Hello,

We supply science kits to schools and to one large toy and hobby chain, which reopens our price every year. For next season we need a build-it-yourself tabletop robot arm that teaches hydraulics. It is worked by hand through plain tap water, with no motor or battery. We expect to sell 50,000 kits a year.

The arm needs six motions: turning at the base, shoulder, elbow, wrist bend, wrist turn and grip. The base must turn at least 240°, the wrist at least 150°, and the gripper must open to 40 mm. It has to carry 50 g at a reach of 280 mm from the base's turning axis, and place things 350 mm above the table. Pupils should also be able to lift a flat card off the table. The arm must stay where they leave it, and they must be able to see the water doing the work.

Users are ten and older. No motion should need more than 15 N on its control, but children will also push hard when the arm is blocked, and that must not burst anything. EN 71 applies. The arm stands on a bare school desk, unclamped, and should stay put while it is worked. The base with its controls must fit within 310 × 270 mm, and the filled arm must weigh under 1 kg. Pupils build it with a small screwdriver and no wet glue.

We can pay €15 ex works for the boxed kit, and we will be asked to go lower each year, so the cost has to come out of the design and not out of the margin.

Our contract maker does presswork, turning, milling, die casting and plastics and rubber moulding. Local firms supply springs, die-cut goods, wire parts, fasteners, seals, tube, plating, printing and packing.

Regards

---

**What 50 g at full reach costs a child's hand**

I start from the pose that loads the joints most: upper arm leaning forward, forearm and tool level. With 120 mm from shoulder to elbow, 131 mm to the wrist and about 140 mm on to the fingertips, a 30° lean puts the tips about 310 mm from the base axis. The payload then hangs 331 mm from the shoulder. I estimate the moving links at 185 g, centred about 160 mm out. The shoulder moment is 0.49 N × 331 + 1.8 N × 160, about 450 N mm. The same sum gives about 330 N mm at the elbow and 125 N mm at the wrist.

The 15 N limit applies at the handle. I also take a full hand of 32 N, a little over twice that, as the case that must not burst anything.

**Water that must pull as well as push**

A pump with valves would need a reservoir and a valve for each motion. Double-acting cylinders would need two tubes for each motion, plus rod seals. Both lose at €15. I use one driving and one driven cylinder for each motion but the base's, joined by one line of tube. Pressure pushes one way. The return relies on suction, which I count on for 0.6 bar, and 0.8 at the peak, because tap water gives off its air beyond that. So pressure gets the hard work: it raises the shoulder, elbow and wrist and shuts the jaws.

The driven cylinders on those three joints have 9.4 mm bores. Their strokes come to 26.7, 33.6 and 46.5 mm. Each lever is 70 mm long and pushes its rod 19 mm from the pivot. With equal bores the elbow would need a lever swing of ±62°. A 12.4 mm driving bore cuts its stroke to 19.3 mm, and the long wrist stroke gets 14.4 mm, which makes it 19.8 mm.

At 25 N on the handle the rams give about 38, 42 and 30 N. The shoulder ram's arm is 39.6 mm at full forward lean, and the other two never fall below 38.9 and 17.8 mm, so the joints get about 1,500, 1,600 and 540 N mm. At the 15 N allowed they still get about 660, 820 and 260, against the 450, 330 and 125 needed.

Nothing in a water column holds a joint by itself, so each lever carries two rubber pads, pressed outward by a spring against the deck. The loaded shoulder returns 11.4 N × 1.74 × 19 mm = 377 N mm to its lever. The stronger 0.8 mm spring gives 324 N mm of drag, and the seals add about 170. The grip lever gets the same spring, and the other three get a 0.7 mm one, so their levers stay lighter.

The wrist turns by a rack on a pinion of 5.6 mm pitch radius, with a 17.6 mm stroke for half a turn. Its return is the weak one: 0.6 bar on a 12.4 mm bore, less 3.9 N of seal drag, leaves 3.3 N, or 19 N mm.

**Why the base gets a crank**

A sixth cylinder with the same rack would have only that 19 N mm on suction. The turntable's drag is at least 2.8 N × 0.25 × 47 mm = 33 N mm, and more when the outstretched arm tilts it. Doubling the pinion would barely beat that 33, and 240° then takes a 47 mm stroke. Rack and barrel would need about 100 mm in a drum 96 mm across.

A hand crank does better. It drives a shaft through equal bevel gears, and a single-start worm turns a 20-tooth wheel under the turntable. The worm's lead angle is 7°, so friction should hold the base where it is left. Nylon runs on acetal here. The crank pinion grips an octagon on the shaft with four spring fingers, which click round if someone cranks on against the end stop.

**A grip that gives way**

The gripper's driving bore is 9.4 mm and its driven bore 12.4 mm. A full hand against shut jaws would make 14 bar, and the tube is rated for 10. A spring-loaded buffer cylinder therefore sits in series. Its 16 mm stroke can swallow all 15.6 mm of the driving piston's water, so once the jaws hold something the pressure stays between 1.9 and 3.6 bar. The rod pushes 18 to 38 N over 8 mm while the jaws close 48 mm, which is 3 to 6 N a jaw before friction. I expect 2 to 4 N. At a friction of 0.5, 50 g needs only 0.5 N.

The fingers hang on parallel links, so the pads stay nearly flat at every opening. For cards the finger units unclip and uncover a 22 mm suction cup in the head. The same rod draws its air as it backs off.

**The deck and what holds it down**

Five lever bays at 35.5 mm pitch, with the crank between them, take about 220 mm of the 270 mm allowed. The mass limit leaves room for two steel bars, 94 and 58 g, under the rear edges. They press the six rubber soles onto the desk. For EN 71 the bars are tumbled and shut in under screwed covers.

**Making fifty thousand of them**

The volume pays for moulds, and the price rules out metal shafts and rolling bearings. Nearly everything is injection moulded, and joints turn on moulded pins with 0.2 to 0.3 mm of play. Most of the structure and the rods are ABS. Rack, spindle, rockers, worm wheel and crank pinion are acetal. Cylinders are clear blue polycarbonate, so the water shows, and so are the wrist housing and the head.

Moulding asks for 1.6 mm walls, 2 mm in the deck, with 0.6 to 1° of draft. Forearm and gripper are therefore half shells that open at a rim, and the upper arm is ribbed from both sides. Most bores are cored straight because a seal runs in them. The deepest, for the wrist, is drafted only over its last 6.5 mm, which the seal enters by about 1 mm at full stroke.

To spare moulds, all five levers are alike, three driving cylinders are alike, and the two head halves are one piece turned over. The weights are sawn flat bar. Bought parts are O-rings in three sizes, washers, tube, a sachet of silicone oil, and 53 screws of one diameter in two lengths.

**Tubes, building and service**

The tubes rise through a comb behind the drum and loop freely to the arm, which gives slack for the base's turn. Two follow the forearm to the wrist.

Pupils fit the weights, join the drum and its worm to the deck, then add the crank. Each cylinder pair is joined and filled under water before its lever snaps up into the deck. Its seals are oiled first, from a sachet of silicone oil in the box that also serves the rack, the spindle, the grip rod's knob and the suction cup's sleeve. Fingers are wiped before they touch the levers' rubber pads, since an oily pad would let the loaded shoulder sink. Turntable, upper arm, forearm, wrist and head follow, and the fingers clip on last. To change a seal, they open the collar, cap or screwed joint that closes that cylinder and draw the rod.

**Check against the brief**

- Six motions: travel met, with 270° at the base and 180° at the wrist turn. Turning the wrist back while gripping is in doubt, as told below, and is to be tested.
- Gripper opening 40 mm: met at 48 mm nominal, about 45 mm once pin play is taken up.
- Reach 280 mm and height 350 mm: met, about 295 and 385 mm at the middle of the pads, where the load is held.
- 50 g at full reach: met by calculation at shoulder, elbow, wrist and jaws.
- Card off the table: reach met narrowly, since at the arm's lowest the cup has 1.6 mm left to press. The suction is to be tested.
- Stays where left: met by calculation. Pad friction is to be tested.
- 15 N at the control: met by calculation. The loaded shoulder is worst at about 12.5 N.
- Blocked arm: missed, and to be tested. A 32 N hand makes 8.7 bar at the rod's full 19 mm of leverage, but 11 bar with the elbow lever fully back, where only 15 mm is left. There the tube's 10 bar rating is passed at about 29 N, and a child can push harder. Before release each lever must be made to slip above 15 N and below 25 N at the grip, which makes at most 9.7 bar even if pads and seals had no drag, since a burst tube could hurt a child; that adds pieces, cost and a wear test.
- Visible water: met.
- Base 310 × 270 mm: met, about 275 × 242 mm.
- Under 1 kg: met as drawn, at about 0.9 kg. All that is still to be added must fit in the 0.1 kg left.
- Stays put on the desk: missed. The soles hold about 5 to 7 N, but the shoulder lever takes about 10 N even with empty jaws, so a second hand must rest on the deck. Before release, suction feet that stand hardly higher than the soles must keep the arm from sliding or tipping at 15 N on a handle, and be tried on worn desks.
- Small screwdriver, no wet glue: met. Soles and finger pads are self-adhesive.
- EN 71: to be tested.
- €15: not costed, so neither the price nor room for the yearly cuts is shown. Moulds, parts and packing must be priced before release, with the pieces still to be added.

Two more points stay open. Turning the wrist back while gripping needs an estimated 12 to 22 N mm against that 19, so it may stall even though its moving parts are oiled. Both its cylinders must grow to 14.4 mm bores, which give about 29 N mm on suction, and it still needs a test. And the clutch protects the worm from the crank, not from a child who forces the arm round. That need is missed: a slip between worm wheel and turntable has to be worked out, which carries the loaded base but gives way before the teeth do. The model still lacks the slipping levers, the suction feet and these wider cylinders, and has nothing to spare the worm when the arm is forced.

design.py (build123d, millimetres) builds the pieces and their assembly, and ends with product, the parts list, where each made piece names the folder of its shop programs. Its other words: bodies: what moves as one, the first standing still; joins: how the copies of a body hold; joints: a tree, each at 0 in the pose drawn; stops: copies that meet at the end of a range; loops: pins that close a linkage; couples: gears, screws, belts and cables; springs: their two ends; cables: drawn only; order: each copy with the way it comes from, and how far; show: about six seconds of the product at work; yearly: how many are made in a year; spec: the ratings, loads, sizes and flows of such a product; drives: what moves each axis; tools: tool points with their payload. Part 1 of 4:

FILE: design.py
"""Water-hydraulic teaching arm: five levers and a crank work six motions."""
from math import acos, asin, atan2, copysign, cos, degrees, hypot, pi, radians, sin, sqrt, tan, tau

from build123d import *


# ---------------------------------------------------------------- moulding and fastening
WALL, DECK_WALL, RIB = 1.6, 2.0, 1.1
DRAFT, RIB_DRAFT = 1.0, 0.6
PLAY = 0.3  # across a running fit
GRIP = 0.08  # across a pressed peg; it locates, and a screw or a neighbour holds the piece
BARB, LATCH_BARB, CRADLE_BARB = 0.15, 0.1, 0.2  # on each side of a snap-in bearing: the stiffer its jaws, the less
SCREW_D, SCREW_HEAD, SHORT_SCREW, LONG_SCREW = 2.3, 4.4, 8, 18  # thread-forming pan heads
PILOT, CLEARANCE, BOSS, HEAD_ROOM = 1.8, 2.6, 5.2, 4.9
PC_PILOT = 2.05  # polycarbonate cracks round a tighter one
PEG = 3.0
TUBE_D, NIPPLE_D, NIPPLE_BARB, NIPPLE_TIP, NIPPLE_LENGTH, PORT_D = 4.0, 3.15, 3.5, 2.3, 5.5, 1.1  # for polyurethane tube 4 x 2.5, rated 10 bar

SHOULDER_AT = (-18, 70)  # behind the base axis, above the table
UPPER_ARM, FOREARM, ROLL_OFFSET = 120, 131, 11
BASE_RANGE, SHOULDER_RANGE, ELBOW_RANGE = (-135, 135), (-15, 30), (-33, 11)  # from straight ahead, upright and square
PITCH_RANGE, ROLL_RANGE, JAW_OPENING = (-4, 94), (-90, 90), 48
BASE, SHOULDER, ELBOW, PITCH, ROLL, JAW_GAP = 20, 14, -8, 85, 88, 30

# ---------------------------------------------------------------- cylinders
SLIM, MID, STOUT, WIDE = (9.4, 11.8), (12.4, 15.0), (12.4, 17.0), (14.4, 17.0)  # bore, outside
SEAL_CORD, SEAL_DEPTH, SEAL_GROOVE, LAND = 2.0, 1.6, 2.7, 1.3  # oiled NBR O-ring of 50 Shore A, squeezed 19%
SEAL_STRETCH = 0.2  # on the diameter: it seats the ring over the mould's seam
PISTON_PLAY, PISTON_FEET = 0.2, 0.9  # two feet keep the piston off the port
MOUTH_FLARE, MOUTH_LEAD = 0.6, 1.6  # each mouth is wider than the ring that enters it
PISTON = PISTON_FEET + SEAL_GROOVE + 2 * LAND
TAB_WIDTH, TAB_THICK, TAB_OUT, TAB_BACK = 4.6, 1.5, 1.9, 2.2  # the two ears that hold a collar
COLLAR_SKIRT, COLLAR_PLATE, COLLAR_GAP = 5.0, 1.7, 0.1
ROD_THICK, ROD_DEEP, LIFT_ROD = 4.4, 6.6, 4.5  # the pitch rod, and the square rods of shoulder and elbow
TRUNNION_D, TRUNNION_REACH = 4.0, 11
SLAVE_FLOOR = -1.5
SHOULDER_FOOT, SHOULDER_EYE, SHOULDER_PLANE, SHOULDER_MOUTH = (28, 69), (0, 46), 25.5, 39
ELBOW_FOOT, ELBOW_EYE, ELBOW_MOUTH = (33, 54.5), (46, -4.5), 42
PITCH_HORN, PITCH_EYE, PITCH_FLOOR, PITCH_MOUTH = (96, 30), (-11, 29.5), -135.5, -80  # both pins lie on the cylinder's axis
CROSS_BAR_D = 3.4
PITCH_TAPER = 6.5
ROLL_AXIS, ROLL_FLOOR = (46, 7), 41.5
GRIP_FLOOR, GRIP_MOUTH = 9.6, 36.2
MASTER_FLOOR, MASTER_MOUTH, MASTER_WIDE = 5, 40, 6
MASTER_HIGH = {STOUT: 10.4, WIDE: 10.4, SLIM: 6.6}
BUFFER_AT, BUFFER_MOUTH, BUFFER_TRAVEL = (-86, 35), 37, 16  # it can take all the water of the grip master
BUFFER_BARB = 0.55  # over the barrel, for its cap
BUFFER_PORTS, BUFFER_SPRING_D, BUFFER_WIRE, BUFFER_COILS, BUFFER_FREE = (3.4, -3.4), 8.6, 0.8, 12, 45

# ---------------------------------------------------------------- deck
SPINE_Y, BAY_PITCH, BAY_OFFSET = 14, 35.5, 39
BAYS = {"grip": SPINE_Y + BAY_OFFSET + BAY_PITCH, "roll": SPINE_Y + BAY_OFFSET, "pitch": SPINE_Y - BAY_OFFSET,
        "elbow": SPINE_Y - BAY_OFFSET - BAY_PITCH, "shoulder": SPINE_Y - BAY_OFFSET - 2 * BAY_PITCH}
BAY_REAR, BAY_FRONT, BAY_HALF, RAIL_TOP, CHEEK_R = -169, -66, 15.8, 11, 26.5
MASTER_PIVOT, MASTER_PIN_D = (-76, 10.5), 3.6
LEVER_PIVOT, LEVER_AXLE_D, LEVER_THROW, LEVER_LENGTH = (-149, 7), 5, 19, 70
LEVER_FULL = 33  # forward lean at which each master piston meets its floor, so the hand's force ends there
LEVER_SCREWS, LEVER_PEGS, AXLE_RING = [(-1, 30), (-1.2, 6.4)], [(-7.3, 20.5), (-1.6, 58)], 1.4
BRAKE_AT, BRAKE_BOSS, BRAKE_REACH = (-7.2, 12.8), 4.5, 13.7
BRAKE_D, BRAKE_PAD_LENGTH, BRAKE_FLANGE_D, BRAKE_FLANGE, BRAKE_LIP = 5, 4, 6.2, 1.6, 1.2  # a lip keeps each pad in the hub
BRAKE_SPRING_D, BRAKE_WIRE, BRAKE_COILS, BRAKE_FREE = 5.9, 0.7, 13, 27  # 10 N, just enough to hold the loaded elbow with a margin
STRONG_BRAKE_WIRE = 0.8  # 18 N, for the loaded shoulder and for the buffer's spring
BEAM_TOP, STRIP_TOP, SPINE_TOP, TOWER_TOP = 17, 21, 34, 30
BEAM_EDGES = {"long": ((-180, -114), (-205, -2)), "short": ((-180, 107), (-205, 30))}  # outer corner, inner end
WEIGHT_HIGH, WEIGHT_THICK, WEIGHT_FLOOR = 15, 8, 3.8
WEIGHTS = {"long": (9, 100), "short": (12, 62)}  # start along the edge, length
WING_DISC, WING_ANGLE, WING_HOLE = (-44, -84), 248.5, 29.5
SOLE_D, SOLE_THICK = 8.5, 1  # self-adhesive rubber; all heights count from the deck's underside, which lies on them
LUG_ANGLE, LUG_R, LUG_TOP = 122, 66, 6
POST_PEGS, POST_SCREW, POST_SEAT, POST_FOOT = (-68, -58), -63, 21, 32
COMB_X, COMB_Z, COMB_PITCH, CLAMP_PIVOT_Z, CLAMP_LEAN, CLAMP_REACH = -73.5, (66, 92), 5.4, 86, 20, 32
COMB_SCREW, COMB_PEG = 70.6, 86
CLIPS = [(-95, 0, 143, -32), (-50, 0, 221, 88)]  # where the clips hang on the tubes, and their lean

# ---------------------------------------------------------------- base drive
SHAFT_Z, CRANK_X, KNOB_R, CRANK_TOP, CRANK_POST = 17, -193, 19, 38, 33.7
WORM_MODULE, WHEEL_TEETH, WHEEL_FACE, WORM_LENGTH = 1, 20, 7, 16
WORM_R = SPINE_Y - WORM_MODULE * WHEEL_TEETH / 2
BEVEL_MODULE, BEVEL_TEETH, BEVEL_R = 1.2, 18, 11.8
JOURNAL_D, JOURNAL_X = 6, (-165, -162.5)
JOURNAL_GAP = 0.35  # from the foot of the bearing's drafted wall to each collar of the shaft
NECK_D, NECK_X, TIP_D, TIP_X = 10.2, (-14.6, -12.4), 5.4, (10, 12.2)  # the worm passes through the neck's bearing
WORM_CORE_D, WORM_CORE, SHAFT_CROSS = 2.4, 22, (8.4, 2.2)
CLUTCH_FLATS, CLUTCH_LENGTH, CLUTCH_HUB = 6.6, 3.5, 13.4  # slips at about 125 N mm; the loaded base asks about 35
UNDER_SEAT = 2.2  # screw heads under the deck stay clear of the table
SADDLE_SCREWS = [(-156, SPINE_Y + side * 14) for side in (1, -1)]
DRUM_R, DRUM_BOTTOM, DRUM_BAND, DRUM_TOP, WELL_TOP = 48, 3, 42.5, 45, 23
FOOT_ANGLE, FOOT_HOLE, FOOT_SCREWS = 51, 71, [(43, side * 3.6) for side in (1, -1)]
TABLE_R, TABLE_TOP, TABLE_WELL = 50, 55, 50.5
SPIGOT_D, SPIGOT_END, SLEEVE_TOP, WHEEL_TOP = 12, 18.5, 46.5, 29  # the spigot runs in the top of a sleeve, the wheel's hub in its foot
STOP_LUG = 3  # ends the base's turn inside the drum
BRACKET_SCREWS, BRACKET_Z = (-33, -3), (15.3, 21.3)

# ---------------------------------------------------------------- arm
HUB_R, HUB_HALF, HEAD_R, GAP = 18.5, 15, 13, 0.15
SHOULDER_PIN_D, ELBOW_PIN_D, WRIST_PIN_D = 8.8, 7, 5.6
HUB_STOP_R, HUB_STOP_HALF, HUB_STOP_Z = 24, 2, (-11, 1)  # a tail under the hub ends the shoulder's swing in a slot of the turntable
NOSE_SCREWS, NOSE_SEAT, NOSE_GAP = [(-11, 61), (9.5, 47.5)], 6.3, 6.3
COVER_SCREW, COVER_PEG, COVER_Z = (2, 56), (7, 95), (-10, -19)
GUIDE_RING, GUIDE_SCREW, GUIDE_SEAT, GUIDE_CLIP = (-32, 117), (-18.5, 120), -6.2, (-12, 90)
GUIDE_LIP, TUBE_PINCH = 14, 3.1  # the gap between the lips of a tube clip
FORE_HALF, FORE_TIP_HALF, FORE_HEAD_TOP, TIP_HALF = 9, 11.5, 20.5, 6
FORE_SCREWS, TIP_SCREW, TIP_PEG = [(21.5, 7.4), (21.5, -7.4)], (101, 5.5), (110, -5)
FORE_CLIP, FORE_TUBES = (9, 16.5), (7, -7)
BRIDGE_X, BRIDGE_Y, BRIDGE_FIN, TUBE_HOOK = (59, 66, 78, 85), 15.7, 1.2, 85  # the tubes lie a little squeezed under the bridge, and leave under two hooks

# ---------------------------------------------------------------- wrist and gripper, from the wrist pin along the roll axis
CARRIER_Z, CARRIER_SCREW, COVER_HINGE = (10.7, 14), (-6.5, 23.5), (3.5, 30.5)
KEEL_SCREW, KEEL_PEG, KEEL_HALF, KEEL_SEAT = (40.2, -1.5), (51, -1.5), 2, 9.8
HOUSING_X, HOUSING_Y, HOUSING_HALF, HOUSING_SCREWS = (33, 57), (-8.8, 15.5), 10.5, [(36.4, 12.2), (54.2, 12.8)]
ROLL_SCREW, HOUSING_PEGS = (40, -3), [(45.4, -12), (42, 12.4)]
ROLL_MODULE, ROLL_TEETH, PINION_X = 0.8, 14, (43, 49)
ROLL_R = ROLL_MODULE * ROLL_TEETH / 2
GRIP_ROD_D, GRIP_NECK, GRIP_SOCKET = 4.4, 2.6, -4.6  # the rod's knob lies so far behind the crosshead's pins
GRIP_SPARE = 1  # the rod can go on past shut jaws, and takes up the play of all pins
HEAD_X, HEAD_HALF, HEAD_WIDE, HEAD_SCREWS = (57.3, 86), 11, 19.3, [(61.5, 10), (82.2, -8.4)]
LINK_X, INNER_Y, OUTER_Y, LINK, TAIL, LINK_PIN_D, LINK_PLAY = 75, 26, 35, 26, 8.5, 3, 0.2
ROCKER_AT, ROCKER_BEND, ROCKER_PIN_D, ROCKER_Z = (73.2, 3), 178, 4, (3.8, 6.4)  # the pivot, and the angle between its two slots
CROSSHEAD_ARM, CROSSHEAD_BRIDGE, SLOT_PIN_D = 12.5, 2.7, 3.6  # the bridge in front of the rod's knob carries its push to both arms
FRAME_HALF, FRAME_PEG = 12.5, (65.5, 23.2)
LATCH_WINDOW, LATCH_HINGE, LATCH_PIN_D, LATCH_WIDE, LATCH_PINS = (12.9, 17.6), (30.5, 11.3), 2, 5.6, 5.9
JAW_DROP, PAD_THICK, PAD_X, PAD_WIDE, PAD_CORNER, FINGER_SCREW = 24.3, 3, (4, 41), 13, 1, (14.5, -10)
TOE_IN = 2.5  # the pads meet at their tips, and lie flat once the pins' play is taken up
CUP_D, CUP_BORE, CUP_WALL = 22, 5, 1


# ================================================================ sketches and features
# A profile is a list of corners (x, y) or (x, y, radius); a single corner is a circle.
def sides(profile):
    """For each corner: its point, its radius, the ways of the side before and after it, and the angle that it turns."""
    points = [Vector(*corner[:2]) for corner in profile]
    for k, corner in enumerate(profile):
        before, after = (points[k] - points[k - 1]).normalized(), (points[(k + 1) % len(points)] - points[k]).normalized()
        yield points[k], corner[2] if len(corner) > 2 else 0, before, after, atan2(before.cross(after).Z, before.dot(after))


def inset(profile, by):
    """The profile, moved in by so much all round."""
    if len(profile) == 1:
        return [(*profile[0][:2], profile[0][2] - by)]
    hand, moved = copysign(1, sum(side[4] for side in sides(profile))), []
    for point, radius, before, after, turn in sides(profile):
        corner = point + Vector(0, 0, hand).cross(before + after) * by / (1 + cos(turn))
        radius = radius and radius - by * copysign(1, turn * hand)
        moved.append((corner.X, corner.Y, radius if radius > 0.6 else 0))
    return moved


def sketch(profile, z=0):
    if len(profile) == 1:
        return Face(Wire.make_circle(profile[0][2], Plane((*profile[0][:2], z))))
    corners, edges = [], []
    for point, radius, before, after, turn in sides(profile):
        point, back = point + Vector(0, 0, z), radius * tan(abs(turn) / 2)
        middle = point + (after - before).normalized() * radius * (1 / cos(turn / 2) - 1) if radius else None
        corners.append((point - before * back, middle, point + after * back))
    for (start, middle, end), (onward, _, _) in zip(corners, corners[1:] + corners[:1]):
        if middle is not None:
            edges.append(Edge.make_three_point_arc(start, middle, end))
        if (onward - end).length > 1e-5:
            edges.append(Edge.make_line(end, onward))
    return Face(Wire(edges))


def circle(at, d):
    return [(*at, d / 2)]


def circles(places, d):
    return [circle(at, d) for at in places]


def rect(x0, x1, y0, y1, r=0):
    return [(x0, y0, r), (x1, y0, r), (x1, y1, r), (x0, y1, r)]


def regular(count, flats):
    """A hexagon or octagon of that size across its flats."""
    return [polar(flats / 2 / cos(pi / count), 360 * (k + 0.5) / count) for k in range(count)]


def belt(*wheels):
    """The profile that runs anticlockwise round circles (x, y, radius); a radius of 0 is a corner, a negative one a hollow."""
    ways = [atan2(b[1] - a[1], b[0] - a[0]) - asin((b[2] - a[2]) / hypot(b[0] - a[0], b[1] - a[1])) for a, b in zip(wheels, wheels[1:] + wheels[:1])]
    profile = []
    for k, (x, y, r) in enumerate(wheels):
        turn = (ways[k] - ways[k - 1]) % tau - tau * (r < 0)
        parts = 2 if r and abs(turn) > 2 else 1
        for n in range(parts):
            way, out = ways[k - 1] + turn * (n + 0.5) / parts, r / cos(turn / parts / 2)
            profile.append((x + out * sin(way), y - out * cos(way), abs(r)))
    return profile


def strip(a, b, width):
    across = Vector(a[1] - b[1], b[0] - a[0]).normalized() * width / 2
    return [(p[0] + s * across.X, p[1] + s * across.Y) for p, s in ((a, -1), (b, -1), (b, 1), (a, 1))]


def polar(radius, angle, about=(0, 0)):
    return about[0] + radius * cos(radians(angle)), about[1] + radius * sin(radians(angle))


def swung(point, angle, to=(0, 0)):
    return polar(hypot(*point[:2]), degrees(atan2(point[1], point[0])) + angle, to)


def turned(profile, angle, to=(0, 0)):
    return [(*swung(corner, angle, to), *corner[2:]) for corner in profile]


def flipped(profile):
    return [(corner[0], -corner[1], *corner[2:]) for corner in profile[::-1]]


def symmetric(half):
    """A whole profile from its half below the x axis."""
    return half + flipped(half)


def throat(at, d, angle, length):
    """The mouth of a snap-in bearing: it narrows behind the pin and flares to lead it in."""
    return turned(symmetric([(0, BARB - d / 2), (0.4 * d, BARB - d / 2), (0.4 * d + 1.6, -d / 2 - 0.3), (length, -d / 2 - 0.5)]), angle, at)


def keyhole(at, d, angle, length):
    return [circle(at, d + PLAY), throat(at, d, angle, length)]


def drafted(profile, z0, z1, draft=DRAFT, on=Plane.XY, edge=0):
    """The profile at z0, extruded to z1 and narrowing by the draft; edge chamfers its tip."""
    prism = Solid.extrude(sketch(profile, z0), (0, 0, z1 - z0))
    if draft:
        prism = prism.draft([face for face in prism.faces() if abs(face.normal_at().Z) < 0.5], Plane((0, 0, z0), z_dir=(0, 0, z1 - z0)), draft)
    return on * (eased(prism, edge, z1 - z0) if edge else prism)


def eased(solid, edge, way=1):
    """Chamfers the edges between a solid's walls and its crown."""
    crown = [e for face in solid.faces() if face.normal_at().Z * copysign(1, way) > 0.25 for e in face.edges()]
    return solid.chamfer(edge, None, [e for e in crown if sum(e.is_same(other) for other in crown) == 1])


def through(profile, on, reach=300):
    return drafted(profile, -reach, reach, 0, on)


def crowned(profile, z0, heights, on=Plane.XZ, edge=0, draft=DRAFT):
    """A drafted extrusion from z0, cut to a line of (along, z) heights that is drawn on a plane across it."""
    top = max((z for _, z in heights), key=lambda z: abs(z - z0))
    way = copysign(1, top - z0)
    below = through([(heights[0][0], z0 - way), *heights, (heights[-1][0], z0 - way)], on)
    solid = (drafted(profile, z0, top + way, draft) & below).solids()[0]
    return eased(solid, edge, way) if edge else solid


def several(profiles):
    return profiles if isinstance(profiles[0], list) else [profiles]


def pad(profiles, z0, z1, draft=DRAFT, on=Plane.XY, edge=0, mode=Mode.ADD):
    """One profile or several, from the root at z0 to the tip at z1."""
    add([drafted(profile, z0, z1, draft, on, edge) for profile in several(profiles)], mode=mode)


def slab(profiles, half, draft=DRAFT, edge=0):
    """Drafted both ways from the parting at z = 0."""
    add([drafted(profile, 0, side * half, draft, edge=edge) for profile in several(profiles) for side in (1, -1)])


def pocket(profiles, z0, z1, draft=DRAFT, on=Plane.XY, edge=0):
    """One profile or several, from the mouth at z0 to the floor at z1."""
    pad(profiles, z0, z1, draft, on, edge, Mode.SUBTRACT)


def pin_draft(z0, z1, on):
    """Pins and holes are drafted if they are long and lie along the mould's pull."""
    return RIB_DRAFT if abs(z1 - z0) > 3 and abs(on.z_dir.Z) > 0.5 else 0


def holes(places, d, z0, z1, on=Plane.XY, lead=0):
    """Cored holes of that size at the mouth, z0, which lead chamfers."""
    pocket(circles(places, d), z0, z1, pin_draft(z0, z1, on), on)
    if lead:
        pocket(circles(places, d + 2 * lead), z0, z0 + copysign(lead, z1 - z0), 45, on)


def sockets(places, d, z0, z1):
    """Hexagonal seats for pressed pegs: the flats grip and yield, and the corners let the air out."""
    pocket([turned(regular(6, d), 30, at) for at in places], z0, z1, 0)
    pocket(circles(places, d * 2 / sqrt(3) + 0.2), z0, z0 + copysign(0.5, z1 - z0), 45)


def bearing(at, d, z0, z1, lead=0):
    """A cored hole of that size at its narrow end, z1."""
    holes([at], d + 2 * abs(z1 - z0) * tan(radians(RIB_DRAFT)), z0, z1, lead=lead)


def pegs(places, d, z0, z1, on=Plane.XY, straight=False):
    """Pins of that size at the root, z0, with a lead-in at z1. One that is pressed in is straight."""
    pad(circles(places, d), z0, z1, 0 if straight else pin_draft(z0, z1, on), on, edge=0.3)


def ribs(lines, z0, z1, on=Plane.XY, tip=RIB):
    pad([strip(a, b, tip + 2 * abs(z1 - z0) * tan(radians(RIB_DRAFT))) for a, b in lines], z0, z1, RIB_DRAFT, on)


def spokes(at, r0, r1, angles):
    return [(polar(r0, angle, at), polar(r1, angle, at)) for angle in angles]


def spun(profile, at=(0, 0, 0), way=(1, 0, 0), mode=Mode.ADD):
    """A profile of (along, radius), revolved about a line."""
    across = (0, 1, 0) if way[2] else (0, 0, 1)
    revolve(Plane(at, x_dir=way, z_dir=across) * sketch(profile), Axis(at, way), mode=mode)


def bored(start, way, d, length):
    spun([(0, 0), (0, d / 2), (length, d / 2), (length, 0)], start, way, Mode.SUBTRACT)


def gear_sketch(module, teeth, backlash):
    """Involute teeth of 20 degrees, the first on the x axis."""
    pitch = module * teeth / 2
    base, root, tip = pitch * cos(radians(20)), pitch - 1.25 * module, pitch + module
    involute = lambda r: tan(acos(base / max(r, base))) - acos(base / max(r, base))
    half = lambda r: degrees((pi * module / 2 - backlash) / 2 / pitch + involute(pitch) - involute(r))
    edges = []
    for k in range(teeth):
        at = lambda r, side, k=k: polar(r, 360 * k / teeth + side * half(r))
        edges += [Edge.make_three_point_arc(*(at(r, -1) for r in (root, pitch, tip))), Edge.make_line(at(tip, -1), at(tip, 1)),
                  Edge.make_three_point_arc(*(at(r, 1) for r in (tip, pitch, root))), Edge.make_line(at(root, 1), at(root, -1, k + 1))]
    return Face(Wire(edges))


# ================================================================ linkages
def span(a, b):
    """The distance from a to b, and its direction."""
    return hypot(b[0] - a[0], b[1] - a[1]), degrees(atan2(b[1] - a[1], b[0] - a[0]))


def shoulder_span(angle):
    return span(SHOULDER_FOOT, swung(SHOULDER_EYE, -angle, SHOULDER_AT))


def elbow_span(angle):
    return span(ELBOW_FOOT, swung(ELBOW_EYE, -angle, (0, UPPER_ARM)))


def pitch_span(angle):
    return span(PITCH_HORN, swung(PITCH_EYE, -angle, (FOREARM, 0)))


def master_span(lean):
    return span(MASTER_PIVOT, polar(LEVER_THROW, 90 - lean, LEVER_PIVOT))


def lever_lean(length):
    """How far the lever leans forward when its master cylinder is that long."""
    centres, direction = span(LEVER_PIVOT, MASTER_PIVOT)
    return 90 - direction - degrees(acos((centres**2 + LEVER_THROW**2 - length**2) / (2 * centres * LEVER_THROW)))


def link_angle(gap):
    """The gap is taken between the pads' middles."""
    return degrees(asin((gap / 2 - swung((sum(PAD_X) / 2, -JAW_DROP), -TOE_IN)[1] - OUTER_Y) / LINK))


LINK_PINS = [(LINK_X, INNER_Y), (LINK_X, OUTER_Y)]
TAIL_SET = span(LINK_PINS[0], ROCKER_AT)[1] - (link_angle(0) + link_angle(JAW_OPENING)) / 2  # the tail points at the rocker's pivot at mid travel


def rocker_angle(gap):
    return span(ROCKER_AT, polar(TAIL, link_angle(gap) + TAIL_SET, LINK_PINS[0]))[1]


def crosshead_x(gap):
    return ROCKER_AT[0] - (ROCKER_AT[1] + CROSSHEAD_ARM) / tan(radians(rocker_angle(gap) + ROCKER_BEND))


# How far each slave piston stands off its floor.
def shoulder_out(angle):
    return shoulder_span(angle)[0] - shoulder_span(SHOULDER_RANGE[1])[0]


def elbow_out(angle):
    return elbow_span(angle)[0] - elbow_span(ELBOW_RANGE[1])[0]


def pitch_out(angle):
    return pitch_span(PITCH_RANGE[1])[0] - pitch_span(angle)[0]


def roll_out(angle):
    return ROLL_R * radians(ROLL_RANGE[1] - angle)


def grip_out(gap):
    return crosshead_x(gap) - crosshead_x(JAW_OPENING)


STROKE = {"grip": grip_out(0), "roll": roll_out(ROLL_RANGE[0]), "pitch": pitch_out(PITCH_RANGE[0]),
          "elbow": elbow_out(ELBOW_RANGE[0]), "shoulder": shoulder_out(SHOULDER_RANGE[0])}
MASTER_REACH = master_span(LEVER_FULL)[0] - MASTER_FLOOR

# The five circuits. Water that leaves the master enters the slave, so their strokes go inversely with their areas.
CIRCUITS = ["shoulder", "elbow", "pitch", "roll", "grip"]
MASTER = {"shoulder": STOUT, "elbow": STOUT, "pitch": WIDE, "roll": STOUT, "grip": SLIM}
SLAVE = {name: MID if name in ("roll", "grip") else SLIM for name in CIRCUITS}
AREAS = {name: (SLAVE[name][0] / MASTER[name][0]) ** 2 for name in CIRCUITS}


def lean_at(name, out):
    return lever_lean(master_span(LEVER_FULL)[0] + AREAS[name] * (STROKE[name] + GRIP_SPARE * (name == "grip") - out))


# ================================================================ cylinders
# Barrels and rods lie along x; the bore is cored straight, since the seal runs in it.
def barrel_bore(size, floor, mouth, taper=0):
    bore = size[0] / 2
    throat = [(mouth - MOUTH_LEAD, bore + (taper - MOUTH_LEAD) * tan(radians(RIB_DRAFT))), (mouth - taper, bore)] if taper else [(mouth - MOUTH_LEAD, bore)]
    spun([(floor, 0), (mouth, 0), (mouth, bore + MOUTH_FLARE), *throat, (floor, bore)], mode=Mode.SUBTRACT)


def barrel_tube(size, floor, mouth, taper=0):
    spun([(floor - WALL, 0), (floor - WALL + 0.4, size[1] / 2, 0.7), (mouth, size[1] / 2), (mouth, 0)])
    barrel_bore(size, floor, mouth, taper)


def barrel_tabs(size, mouth, on=Plane.XZ):
    for side in (1, -1):
        pad(rect(mouth - TAB_BACK, mouth - TAB_BACK + TAB_THICK, -TAB_WIDTH / 2, TAB_WIDTH / 2), side * (size[0] / 2 + MOUTH_FLARE + 0.05), side * (size[1] / 2 + TAB_OUT), 0, on)


def nipple(start, way, root):
    """A barbed tube nipple that stands root from start, and its port. Its tip is smaller than the tube's bore."""
    tip, shank = root + NIPPLE_LENGTH, NIPPLE_D / 2
    spun([(root - 1.1, 0), (root - 1.1, shank + 0.15), (root + 0.3, shank + 0.15), (root + 0.9, shank), (tip - 2.4, shank), (tip - 2.4, NIPPLE_BARB / 2), (tip - 0.8, shank), (tip, NIPPLE_TIP / 2), (tip, 0)], start, way)
    bored(start, way, PORT_D, tip + 1)


def port_x(floor):
    return floor + PORT_D / 2 + 0.15


def side_nipple(size, floor):
    nipple((port_x(floor), 0, 0), (0, 1, 0), size[1] / 2)


def trunnion_barrel(mouth, tabs_on):
    barrel_tube(SLIM, SLAVE_FLOOR, mouth)
    barrel_tabs(SLIM, mouth, tabs_on)
    for side in (1, -1):
        pegs([(0, 0)], TRUNNION_D, side * (SLIM[0] / 2 + 0.05), side * TRUNNION_REACH)
    side_nipple(SLIM, SLAVE_FLOOR)


def make_shoulder_barrel():
    with BuildPart() as barrel:
        trunnion_barrel(SHOULDER_MOUTH, Plane.XY)
    return barrel.part


def make_elbow_barrel():
    with BuildPart() as barrel:
        trunnion_barrel(ELBOW_MOUTH, Plane.XZ)
    return barrel.part


def make_pitch_barrel():
    with BuildPart() as barrel:
        barrel_tube(SLIM, PITCH_FLOOR, PITCH_MOUTH, PITCH_TAPER)
        barrel_tabs(SLIM, PITCH_MOUTH, Plane.XY)
        nipple((PITCH_FLOOR, 0, 0), (-1, 0, 0), WALL)
    return barrel.part


def master_barrel(size):
    barrel_tube(size, MASTER_FLOOR, MASTER_MOUTH)
    barrel_tabs(size, MASTER_MOUTH)
    slab(rect(-3.9, MASTER_FLOOR - 0.8, -3.9, 3.4, 1.5), 8.8)  # the clip that snaps on the deck's pins
    for side in (1, -1):
        pocket(keyhole((0, 0), MASTER_PIN_D + 0.1, 90, 5), side * 9, 0, RIB_DRAFT)
    side_nipple(size, MASTER_FLOOR)


def make_master_barrel():
    with BuildPart() as barrel:
        master_barrel(STOUT)
    return barrel.part


def make_pitch_master_barrel():
    with BuildPart() as barrel:
        master_barrel(WIDE)
    return barrel.part


def make_grip_master_barrel():
    with BuildPart() as barrel:
        master_barrel(SLIM)
    return barrel.part


ROLL_MOUTH, ROLL_EAR, ROLL_PILOT = ROLL_FLOOR - HOUSING_HALF, 2.4, 1.4
ROLL_EARS = [(ROLL_AXIS[0] - x, y - ROLL_AXIS[1]) for x, y in (*HOUSING_SCREWS, ROLL_SCREW)]


def make_roll_barrel():
    with BuildPart() as barrel:
        barrel_tube(MID, 0, ROLL_MOUTH)
        spun([(-WALL - 1.4, 0), (-WALL - 1.4, 2.2, 0.6), (-WALL + 0.5, 2.4), (-WALL + 0.5, 0)])  # the boss on its end
        pad([belt((*ear, 2.7), (ear[0] * 0.62, ear[1] * 0.62, 3.2)) for ear in ROLL_EARS], ROLL_MOUTH, ROLL_MOUTH - ROLL_EAR, 0, Plane.YZ)
        barrel_bore(MID, 0, ROLL_MOUTH)
        holes(ROLL_EARS, CLEARANCE, ROLL_MOUTH, ROLL_MOUTH - ROLL_EAR, Plane.YZ)
        side_nipple(MID, 0)
    return barrel.part


def make_grip_barrel():
    with BuildPart() as barrel:
        barrel_tube(MID, GRIP_FLOOR, GRIP_MOUTH)
        barrel_tabs(MID, GRIP_MOUTH + TAB_BACK - TAB_THICK, Plane.XY)
        side_nipple(MID, GRIP_FLOOR)
    return barrel.part


def make_buffer_barrel():
    crest = SLIM[1] / 2 + BUFFER_BARB
    barb = [(BUFFER_MOUTH - 4, 5.5), (BUFFER_MOUTH - 4, crest), (BUFFER_MOUTH - 3.2, crest), (BUFFER_MOUTH - 1, 5.5)]
    with BuildPart() as barrel:
        barrel_tube(SLIM, 0, BUFFER_MOUTH)
        add(Solid.revolve(sketch(barb), 360, Axis.X) & through(rect(-9, 9, -1.5, 1.5), Plane.YZ))  # two barbs, curved like the cap's bore
        for y in BUFFER_PORTS:  # parallel, so that one slide cores both
            nipple((0, y, 0), (-1, 0, 0), WALL)
    return barrel.part


def piston(size, stop=0):
    """The piston with its feet and seal groove, and a disc whose back, at stop, ends the stroke against the collar."""
    land, groove, face = (size[0] - PISTON_PLAY) / 2, size[0] / 2 - SEAL_DEPTH, PISTON_FEET
    spun([(face, 0), (face + 0.15, land - 0.2), (face + 0.35, land), (face + LAND, land), (face + LAND, groove), (PISTON - LAND, groove), (PISTON - LAND, land), (PISTON - 0.2, land), (PISTON, 2), (PISTON, 0)])
    slab([rect(0, face + 0.3, *sorted((side * 1.2, side * (groove - 0.4)))) for side in (1, -1)], 0.8, 0)
    if stop:
        spun([(stop - WALL - 0.2, 0), (stop - WALL, land), (stop - 0.15, land), (stop, 3), (stop, 0)])


def square_rod(end):
    slab(rect(PISTON - 1, end, -LIFT_ROD / 2, LIFT_ROD / 2), LIFT_ROD / 2, 0)


def stop_at(name, floor, mouth):
    return mouth + COLLAR_GAP - floor - STROKE[name]


SHOULDER_REACH = shoulder_span(SHOULDER_RANGE[1])[0] - SLAVE_FLOOR
ELBOW_REACH = elbow_span(ELBOW_RANGE[1])[0] - SLAVE_FLOOR
PITCH_REACH = -PITCH_FLOOR - pitch_span(PITCH_RANGE[1])[0]
EYE_PIN_D, EYE_SEAT = 6, 10


def make_shoulder_rod():
    """Its hammer head plugs into the nose bracket."""
    stop, eye, shoulder = stop_at("shoulder", SLAVE_FLOOR, SHOULDER_MOUTH), (SHOULDER_REACH, 0), SHOULDER_PLANE - EYE_SEAT - 0.2
    with BuildPart() as rod:
        piston(SLIM, stop)
        square_rod(SHOULDER_REACH)
        slab(belt((*eye, 3.8), (SHOULDER_REACH - 7, LIFT_ROD / 2 - 0.1, 0), (SHOULDER_REACH - 7, 0.1 - LIFT_ROD / 2, 0)), LIFT_ROD / 2, 0)
        pad(circle(eye, 8.6), 0, shoulder)
        pad(circle(eye, 8.6), 0, -5.5, edge=1.2)
        pegs([eye], EYE_PIN_D, shoulder, shoulder + 7.5)
        holes([eye], 2.7, shoulder + 7.5, -3)
    return rod.part


def make_elbow_rod():
    stop, eye = stop_at("elbow", SLAVE_FLOOR, ELBOW_MOUTH), (ELBOW_REACH, 0)
    with BuildPart() as rod:
        piston(SLIM, stop)
        square_rod(ELBOW_REACH)
        slab(circle(eye, LIFT_ROD + 0.2), LIFT_ROD / 2)
        for side in (1, -1):
            pegs([eye], TRUNNION_D, 0, side * TRUNNION_REACH)
    return rod.part


def make_pitch_rod():
    """Solid, and deep in the plane in which it could buckle. Forked; drawn with the fork's cross bar along y."""
    with BuildPart() as rod:
        piston(SLIM, stop_at("pitch", PITCH_FLOOR, PITCH_MOUTH))
        slab(rect(PISTON - 1, PITCH_REACH - 7, -ROD_THICK / 2, ROD_THICK / 2), ROD_DEEP / 2, RIB_DRAFT)
        slab(rect(PITCH_REACH - 7.6, PITCH_REACH + 4, -3.5, 3.5), ROD_DEEP / 2, RIB_DRAFT)
        add(through(rect(PITCH_REACH, PITCH_REACH + 5, -5, 5), Plane.XZ) - through(circle((PITCH_REACH, 0), ROD_DEEP - 0.1), Plane.XZ), mode=Mode.SUBTRACT)
        for side in (1, -1):
            pocket(rect(PITCH_REACH - 5.4, PITCH_REACH + 5, -1.85, 1.85), side * 4, 0, RIB_DRAFT)
        pad(circle((PITCH_REACH, 0), CROSS_BAR_D), -2, 2, 0, Plane.XZ)
    return rod.part


def master_rod(size):
    """Two blades on a web, forked at the end; drawn with the blades upright."""
    high, half = MASTER_HIGH[size] / 2, MASTER_WIDE / 2
    piston(size)
    blade = belt((MASTER_REACH, 0, 2.8), (MASTER_REACH - 20, high, 0), (PISTON - 1, high, 0), (PISTON - 1, -high, 0), (MASTER_REACH - 20, -high, 0))
    for side in (1, -1):
        add(drafted(rect(PISTON - 2, MASTER_REACH + 4, -half, half), 0, side * 7, RIB_DRAFT) & through(blade, Plane.XZ))
        pocket(rect(PISTON + 0.5, MASTER_REACH + 5, 1.6 - half, half - 1.6), side * 7, side * 0.8, RIB_DRAFT)
    pocket(rect(MASTER_REACH - 9, MASTER_REACH + 5, 1.67 - half, half - 1.67), -1, 1, 0)
    for side in (1, -1):
        pegs([(MASTER_REACH, 0)], CROSS_BAR_D, 0, side * 6, Plane.XZ)


def make_master_rod():
    with BuildPart() as rod:
        master_rod(STOUT)
    return rod.part


def make_pitch_master_rod():
    with BuildPart() as rod:
        master_rod(WIDE)
    return rod.part


def make_grip_master_rod():
    with BuildPart() as rod:
        master_rod(SLIM)
    return rod.part


RACK_BACK, RACK_HALF, RACK_CORE_D, RACK_CORE, RACK_GAPS = 2.4, 2.8, 4, 3.7, 5  # the rack inside the housing, with so many gaps each side of the middle one
RACK_TIP = ROLL_R - ROLL_MODULE - ROLL_AXIS[1]


def make_roll_rack():
    """A rack; its tail passes the pinion on the way in, and runs in the housing's far wall."""
    middle, pitch = ROLL_FLOOR - roll_out(0), pi * ROLL_MODULE
    stop, end = ROLL_MOUTH - ROLL_PILOT - STROKE["roll"], ROLL_FLOOR + HOUSING_HALF + 2
    root, flare = RACK_TIP + 2.25 * ROLL_MODULE, ROLL_MODULE * tan(radians(20))
    gap = symmetric([(RACK_TIP - 0.2, -pitch / 4 - 0.06 - 1.25 * flare), (root, -pitch / 4 - 0.06 + 1.25 * flare)])
    with BuildPart() as rod:
        piston(MID, stop)
        slab(rect(PISTON - 1, end, RACK_TIP, RACK_BACK), RACK_HALF, 0)
        pocket([turned(gap, 90, (middle + k * pitch, 0)) for k in range(-RACK_GAPS, RACK_GAPS + 1)], -3, 3, 0)
        pocket(rect(middle + RACK_GAPS * pitch, end + 1, RACK_TIP - 1, root), -3, 3, 0)
        bored((0, 0, 0), (1, 0, 0), RACK_CORE_D, RACK_CORE)
        for side in (1, -1):
            pocket([rect(a, b, -0.7, 0.9) for a, b in ((PISTON + 0.2, stop - 2.2), (stop + 0.2, middle - (RACK_GAPS + 0.8) * pitch))], side * RACK_HALF, side * 0.8)
    return rod.part


def make_grip_rod():
    """Round, so that the head can turn about it; its knob lies in the crosshead."""
    knob, r = crosshead_x(JAW_OPENING) + GRIP_SOCKET - GRIP_FLOOR, GRIP_ROD_D / 2
    with BuildPart() as rod:
        piston(MID, stop_at("grip", GRIP_FLOOR, GRIP_MOUTH) - GRIP_SPARE)
        spun([(PISTON - 1, 0), (PISTON - 1, r), (knob - 1.9, r), (knob - 1.9, GRIP_NECK / 2), (knob, GRIP_NECK / 2), (knob, r), (knob + 1.4, r), (knob + 1.7, r - 0.3), (knob + 1.7, 0)])
    return rod.part


BUFFER_STEM, BUFFER_FITTED = 3.6, BUFFER_MOUTH + COLLAR_GAP - PISTON


def make_buffer_rod():
    """Once the jaws hold something, the water drives it out against its spring. Four fins guide the spring and stop on the cap; the stem shows through it."""
    r, fin, stop, end = BUFFER_STEM / 2, BUFFER_SPRING_D / 2 - BUFFER_WIRE - PLAY, BUFFER_MOUTH + COLLAR_GAP - BUFFER_TRAVEL, BUFFER_MOUTH + 7
    with BuildPart() as rod:
        piston(SLIM)
        spun([(PISTON - 1, 0), (PISTON - 1, r), (end - 0.5, r), (end, r - 0.5), (end, 0)])
        slab(rect(PISTON - 1, stop, -fin, fin), 0.6, 0)
        slab(rect(PISTON - 1, stop, -0.65, 0.65), fin, RIB_DRAFT)
    return rod.part


def make_buffer_cap():
    with BuildPart() as cap:
        pad(circle((0, 0), 15.2), -6.5, COLLAR_PLATE, edge=0.8)
        bearing((0, 0), SLIM[1] + 0.2, -6.5, COLLAR_GAP, lead=0.3)
        pad(circle((0, 0), 7), COLLAR_PLATE, 5)
        ribs(spokes((0, 0), 3, 6, range(0, 360, 90)), COLLAR_PLATE, 4.5, tip=1.4)
        bearing((0, 0), BUFFER_STEM + PLAY, 5, COLLAR_GAP)
        pocket(rect(-1.7, 1.7, -4.1, -0.8), -9, 9, 0, Plane.XZ)
    return cap.part


def collar_half(size, high, wide):
    """Half a collar, its mouth plane at z = 0: a window takes the barrel's ear, and its hook catches the other half's ledge."""
    r = size[1] / 2 + WALL
    pad(circle((0, 0), 2 * r + 0.1), -COLLAR_SKIRT, COLLAR_PLATE, edge=0.5)
    pocket(circle((0, 0), size[1] + PLAY + 0.1), -COLLAR_SKIRT, COLLAR_GAP)
    pocket([rect(-(wide + PLAY) / 2, (wide + PLAY) / 2, -1, (high + PLAY) / 2), rect(-r - 1, r + 1, -r - 1, 0.02)], -COLLAR_SKIRT, COLLAR_PLATE, 0)
    pocket(rect(-TAB_WIDTH / 2 - 0.15, TAB_WIDTH / 2 + 0.15, -TAB_BACK - 0.05, TAB_THICK - TAB_BACK + 0.15), -size[1] / 2 + 1, -r - 1, 0, Plane.XZ)
    hook = [(r - 1.7, 4), (r - 0.8, 2.8), (r + 0.8, 2.8), (r + 0.8, -2.3), (r, -2.3), (r, -2.7), (r + 0.8, -4), (r + 1.85, -4), (r + 1.85, 3), (r + 0.8, 4)]
    pad(hook, -2.6, 0.35, 0)
    pad([(0.6 - r, 0.02), (-r - 0.1, 0.02), (-r - 0.5, 1.2), (-r - 0.5, 2.25), (0.9 - r, 2.25)], -2.6, 0.5, 0)
    pad([(1 - r, 0.02), (-r - 1.85, 0.02), (-r - 1.85, 3), (-r - 0.8, 4), (2.1 - r, 4)], 0.45, COLLAR_PLATE, 0)  # a lip over the other hook keeps the halves level


def master_collar(size):
    """A gusset stands over the channel between the rod's blades."""
    collar_half(size, MASTER_HIGH[size], MASTER_WIDE)
    foot = (MASTER_HIGH[size] + PLAY) / 2
    pad([(foot, COLLAR_PLATE - 0.2), (size[1] / 2 + 0.8, COLLAR_PLATE - 0.2), (foot + 0.8, COLLAR_PLATE + 2.4), (foot, COLLAR_PLATE + 2.4)], -0.7, 0.7, 0, Plane.YZ)


def make_slave_collar():
    with BuildPart() as collar:
        collar_half(SLIM, LIFT_ROD, LIFT_ROD)
    return collar.part


def make_master_collar():
    with BuildPart() as collar:
        master_collar(STOUT)
    return collar.part


def make_grip_master_collar():
    with BuildPart() as collar:
        master_collar(SLIM)
    return collar.part


# ================================================================ bought parts and springs
def seal_bore(size):
    return size[0] - 2 * SEAL_DEPTH - SEAL_STRETCH


def make_seal(size):
    with BuildPart() as ring:
        Torus((seal_bore(size) + SEAL_CORD) / 2, SEAL_CORD / 2)
    return ring.part


def make_screw(length):
    r, head = SCREW_D / 2, SCREW_HEAD / 2
    with BuildPart() as screw:
        spun([(-length, 0), (-length, 0.2), (1.85 - length, r), (0, r), (0, head), (1.1, head), (1.9, 1.45), (1.9, 0)], way=(0, 0, 1))
        pocket([rect(-1.2, 1.2, -0.3, 0.3), rect(-0.3, 0.3, -1.2, 1.2)], 1.9, 0.9, 0)
    return screw.part


WASHER_THICK = 0.5


def make_washer():
    with BuildPart() as washer:
        pad(circle((0, 0), 8), 0, WASHER_THICK, 0)
        holes([(0, 0)], 2.7, 0, WASHER_THICK)
    return washer.part


BRAKE_FITTED = 2 * (BRAKE_REACH - BRAKE_PAD_LENGTH)


def coil(outer, wire, length):
    pad(circle((0, 0), outer), 0, length, 0)
    pocket(circle((0, 0), outer - 2 * wire), 0, length, 0)


def make_brake_spring():
    with BuildPart() as spring:
        coil(BRAKE_SPRING_D, BRAKE_WIRE, BRAKE_FITTED)
    return spring.part


def make_strong_brake_spring():
    with BuildPart() as spring:
        coil(BRAKE_SPRING_D, STRONG_BRAKE_WIRE, BRAKE_FITTED)
    return spring.part


def make_buffer_spring():
    with BuildPart() as spring:
        coil(BUFFER_SPRING_D, BUFFER_WIRE, BUFFER_FITTED)
    return spring.part


def make_brake_pad():
    with BuildPart() as brake:
        pad(circle((0, 0), BRAKE_FLANGE_D), 0, BRAKE_FLANGE)
        pad(circle((0, 0), BRAKE_D), BRAKE_FLANGE, BRAKE_PAD_LENGTH, edge=0.5)
        pegs([(0, 0)], BRAKE_SPRING_D - 2 * STRONG_BRAKE_WIRE - 0.2, 0, -2)
    return brake.part


# ================================================================ levers
LEVER_HALF, LEVER_FORK, BLADE_HALF, LEVER_HUB_HALF = 6.4, MASTER_WIDE / 2 + 0.2, 5, 13.3
LEVER_SEAT = -LEVER_FORK - WALL
GRIP_R, GRIP_HALF, GRIP_AT = 5, 13, (-3, LEVER_LENGTH)
GRIP_HOOK, GRIP_CATCH, GRIP_DEEP = 7.8, 1.5, 3.2  # along the grip; the ledge and the floor over the parting


def lever_side(side):
    """One side of a lever, from the seam outward: hub, stub axle, brake boss, cheek and blade."""
    x, y = GRIP_AT
    seam, end = -LEVER_FORK, side * LEVER_HUB_HALF
    blade = [(-6.5, 35), (6, 35), (4.2, 57, 12), (x + 3.6, y - 5.3), (x - 3.6, y - 5.3), (-5, 55, 12)]
    cheek = belt((-3, 9, 4.5), (1.2, LEVER_THROW, 3.8), (1.8, 34.2, 3.2), (-2.6, 34.2, 3.2), (*LEVER_PEGS[0], 2.8))
    pad(belt((0, 0, BRAKE_BOSS), (1.5, 8, 2.5), (*BRAKE_AT, BRAKE_BOSS)), seam, end, RIB_DRAFT)
    pad(blade, seam, side * BLADE_HALF, edge=0.8)
    pad(cheek, side * LEVER_FORK, side * LEVER_HALF, edge=0.5)
    pocket([(-2.6, 40), (2.6, 40), (1.6, 55, 3), (-1, 62), (-3.4, 62), (-2.2, 55, 3)], side * BLADE_HALF, side * (BLADE_HALF - 0.3), 45)
    pegs([(0, 0)], LEVER_AXLE_D, end, side * (BAY_HALF + AXLE_RING - 0.1))
    holes([(0, LEVER_THROW)], CROSS_BAR_D + PLAY, side * LEVER_FORK, side * LEVER_HALF)


def lever_bores(side):
    lip = side * (LEVER_HUB_HALF - BRAKE_LIP)
    holes([BRAKE_AT], BRAKE_FLANGE_D + PLAY + 0.15, -LEVER_FORK, lip)
    holes([BRAKE_AT], BRAKE_D + PLAY, lip, side * LEVER_HUB_HALF)
    holes([(0, 0)], 2.4, side * (BAY_HALF + AXLE_RING), -LEVER_FORK + side * WALL)


def make_lever_base():
    """The lever's left side; it shuts in the master rod's pin and the brake."""
    with BuildPart() as base:
        lever_side(-1)
        lever_bores(-1)
        pegs(LEVER_PEGS, PEG + GRIP, -LEVER_FORK, 0.3, straight=True)
        holes(LEVER_SCREWS, CLEARANCE, -LEVER_FORK, LEVER_SEAT)
        for at, z in zip(LEVER_SCREWS, (LEVER_HALF, LEVER_HUB_HALF)):
            bearing(at, HEAD_ROOM, -z, LEVER_SEAT)
    return base.part


def make_lever():
    """In one piece from the axle to the grip, so that no joint carries the hand's moment."""
    x, y = GRIP_AT
    web = [(-10.3, 14), (-4.2, 14), (-4.2, 25), (5.8, 28), (6, 35.5), (-6.5, 35.5), (-10.3, 22.5)]
    with BuildPart() as lever:
        lever_side(1)
        pad(web, -LEVER_FORK, LEVER_FORK)
        pad([rect(x - 1.8, x + 1.8, y - 6, y), circle(GRIP_AT, 2 * (GRIP_R - WALL) - 0.05)], -2.5, 2.5, RIB_DRAFT)
        lever_bores(1)
        pocket([[(-4.6, 33.6), (4.2, 33.6), (3.6, 43), (-4.1, 43)], [(-4.1, 44.4), (3.5, 44.4), (2.6, 54.8), (-3.5, 54.8)],
                [(-8.3, 23.6), (-5.7, 23.6), (-5.5, 26.4), (-3.9, 27.6), (-4.4, 31.8), (-6, 31.8)]], -LEVER_FORK, BLADE_HALF - WALL - 0.3)
        pocket([rect(1.6, 4.2, 29, 32.2), circle((-4.7, 5.6), 2.2), circle((-2.4, 62.2), 2.4)], -LEVER_FORK, LEVER_FORK - 0.3)
        pocket(belt((1.3, 5.2, 1.1), (1.2, 8.2, 1.1), (-3.6, 5.2, 1.1)), LEVER_HUB_HALF, 6.4)
        sockets(LEVER_PEGS, PEG, -LEVER_FORK, 0.8)
        holes(LEVER_SCREWS, PILOT, -LEVER_FORK, 4.5)
    return lever.part


def make_grip_half():
    """Two of them hook together round the lever's head; its length lies along x, and its windows face down."""
    x, catch = GRIP_HOOK, -GRIP_CATCH - 0.05
    half = [(3.2, GRIP_R + 0.2), (6, GRIP_R - 0.3), (GRIP_HALF, GRIP_R - 0.3, 4.2), (GRIP_HALF, 0)]
    hook = [(-0.3, GRIP_DEEP + 0.3), (-1.5, GRIP_DEEP + 0.3), (-1.5, catch), (-2.2, catch), (-2.2, catch - 0.3), (-1.5, -3), (-0.4, -3)]
    with BuildPart() as grip:
        spun([(-along, *rest) for along, *rest in half[::-1]] + half)
        spun([(-4.8, 0), (-4.5, GRIP_R - WALL), (4.5, GRIP_R - WALL), (4.8, 0)], mode=Mode.SUBTRACT)
        split(bisect_by=Plane.XY)
        pocket(rect(-2.55, 2.55, -GRIP_R - 1, 0), 0, 1.85, 0)
        pocket([rect(x - 2, x + 2, -GRIP_R - 1, 0.6), rect(-x - 1.35, 1.35 - x, -1.8, 0.6)], 0, GRIP_DEEP, 0)
        pocket(rect(-x - 1.35, 1.35 - x, -GRIP_R - 1, 0), GRIP_CATCH, GRIP_DEEP, 0)
        pad(hook, x - 1.2, x + 1.2, 0, Plane.YZ)
    return grip.part

# ================================================================ deck
def edge_plane(name):
    """x runs along the rear edge from its outer corner; the deck lies on the side that is returned with it."""
    corner, end = BEAM_EDGES[name]
    return Plane((*corner, 0), x_dir=(end[0] - corner[0], end[1] - corner[1], 0)), -1 if name == "long" else 1


def along_edge(name, x0, x1, y0, y1):
    side = edge_plane(name)[1]
    return rect(x0, x1, *sorted((side * y0, side * y1)))


def cover_screws(name):
    start, length = WEIGHTS[name]
    return [(start + length * share, edge_plane(name)[1] * (DECK_WALL + WEIGHT_THICK + 3.1)) for share in (0.45, 0.9)]


WING_PLANES = [Plane((WING_DISC[0], side * WING_DISC[1], 0), x_dir=(*polar(1, side * WING_ANGLE), 0)) for side in (1, -1)]
WING = symmetric([(-52, -13.5), (2, -12.3), (38, -7.5, 3)])
WING_HEIGHTS = [(-60, 24), (-36, 24), (-26, 19.5), (-12, 16.5), (9, 15), (12, 12.5), (40, 9.5)]
LUG_SCREWS = [polar(LUG_R, side * LUG_ANGLE) for side in (1, -1)]
CRANK_AT = (CRANK_X, SPINE_Y)
CRADLES = (BUFFER_AT[0] - 8, BUFFER_AT[0] - 28)
REAR_SOLES = [(BAY_REAR + SOLE_D / 2, BAYS[name]) for name in ("shoulder", "grip")]


def bay_solid(wall):
    """A bay's rails, cheeks and pivot bosses; with a wall, the room under them."""
    skyline = through(rect(BAY_REAR - 1, BAY_FRONT + 1, -1, RAIL_TOP - wall), Plane.XZ, 20)
    for (x, z), r in ((LEVER_PIVOT, CHEEK_R - wall), (MASTER_PIVOT, 8.5 - wall)):
        rim = symmetric([(0, -BAY_HALF - 0.5), (r - 2, -BAY_HALF - 0.5), (r, 1.5 - BAY_HALF)])
        skyline += Solid.revolve(Pos(x, 0, z) * sketch(rim), 360, Axis((x, 0, z), (0, 1, 0)))
    return (drafted(inset(rect(BAY_REAR, BAY_FRONT, -BAY_HALF, BAY_HALF), wall), 0, 36, RIB_DRAFT) & skyline).solids()[0]


def lever_stop(name):
    """A rib that the lever's hub meets as the slave reaches its floor, so that the water is never torn."""
    flank = span((0, 0), BRAKE_AT)[1] - lean_at(name, 0)
    low, high = (swung((along, BRAKE_BOSS), flank, LEVER_PIVOT) for along in (12.5, 16))
    outline = [(BAY_REAR + 1, 0), (low[0] - 0.2, 0), low, high, (BAY_REAR + 1, high[1])]
    return drafted(rect(BAY_REAR, LEVER_PIVOT[0], BAYS[name] - 1.4, BAYS[name] + 1.4), 20, 0, RIB_DRAFT) & through(outline, Plane.XZ)
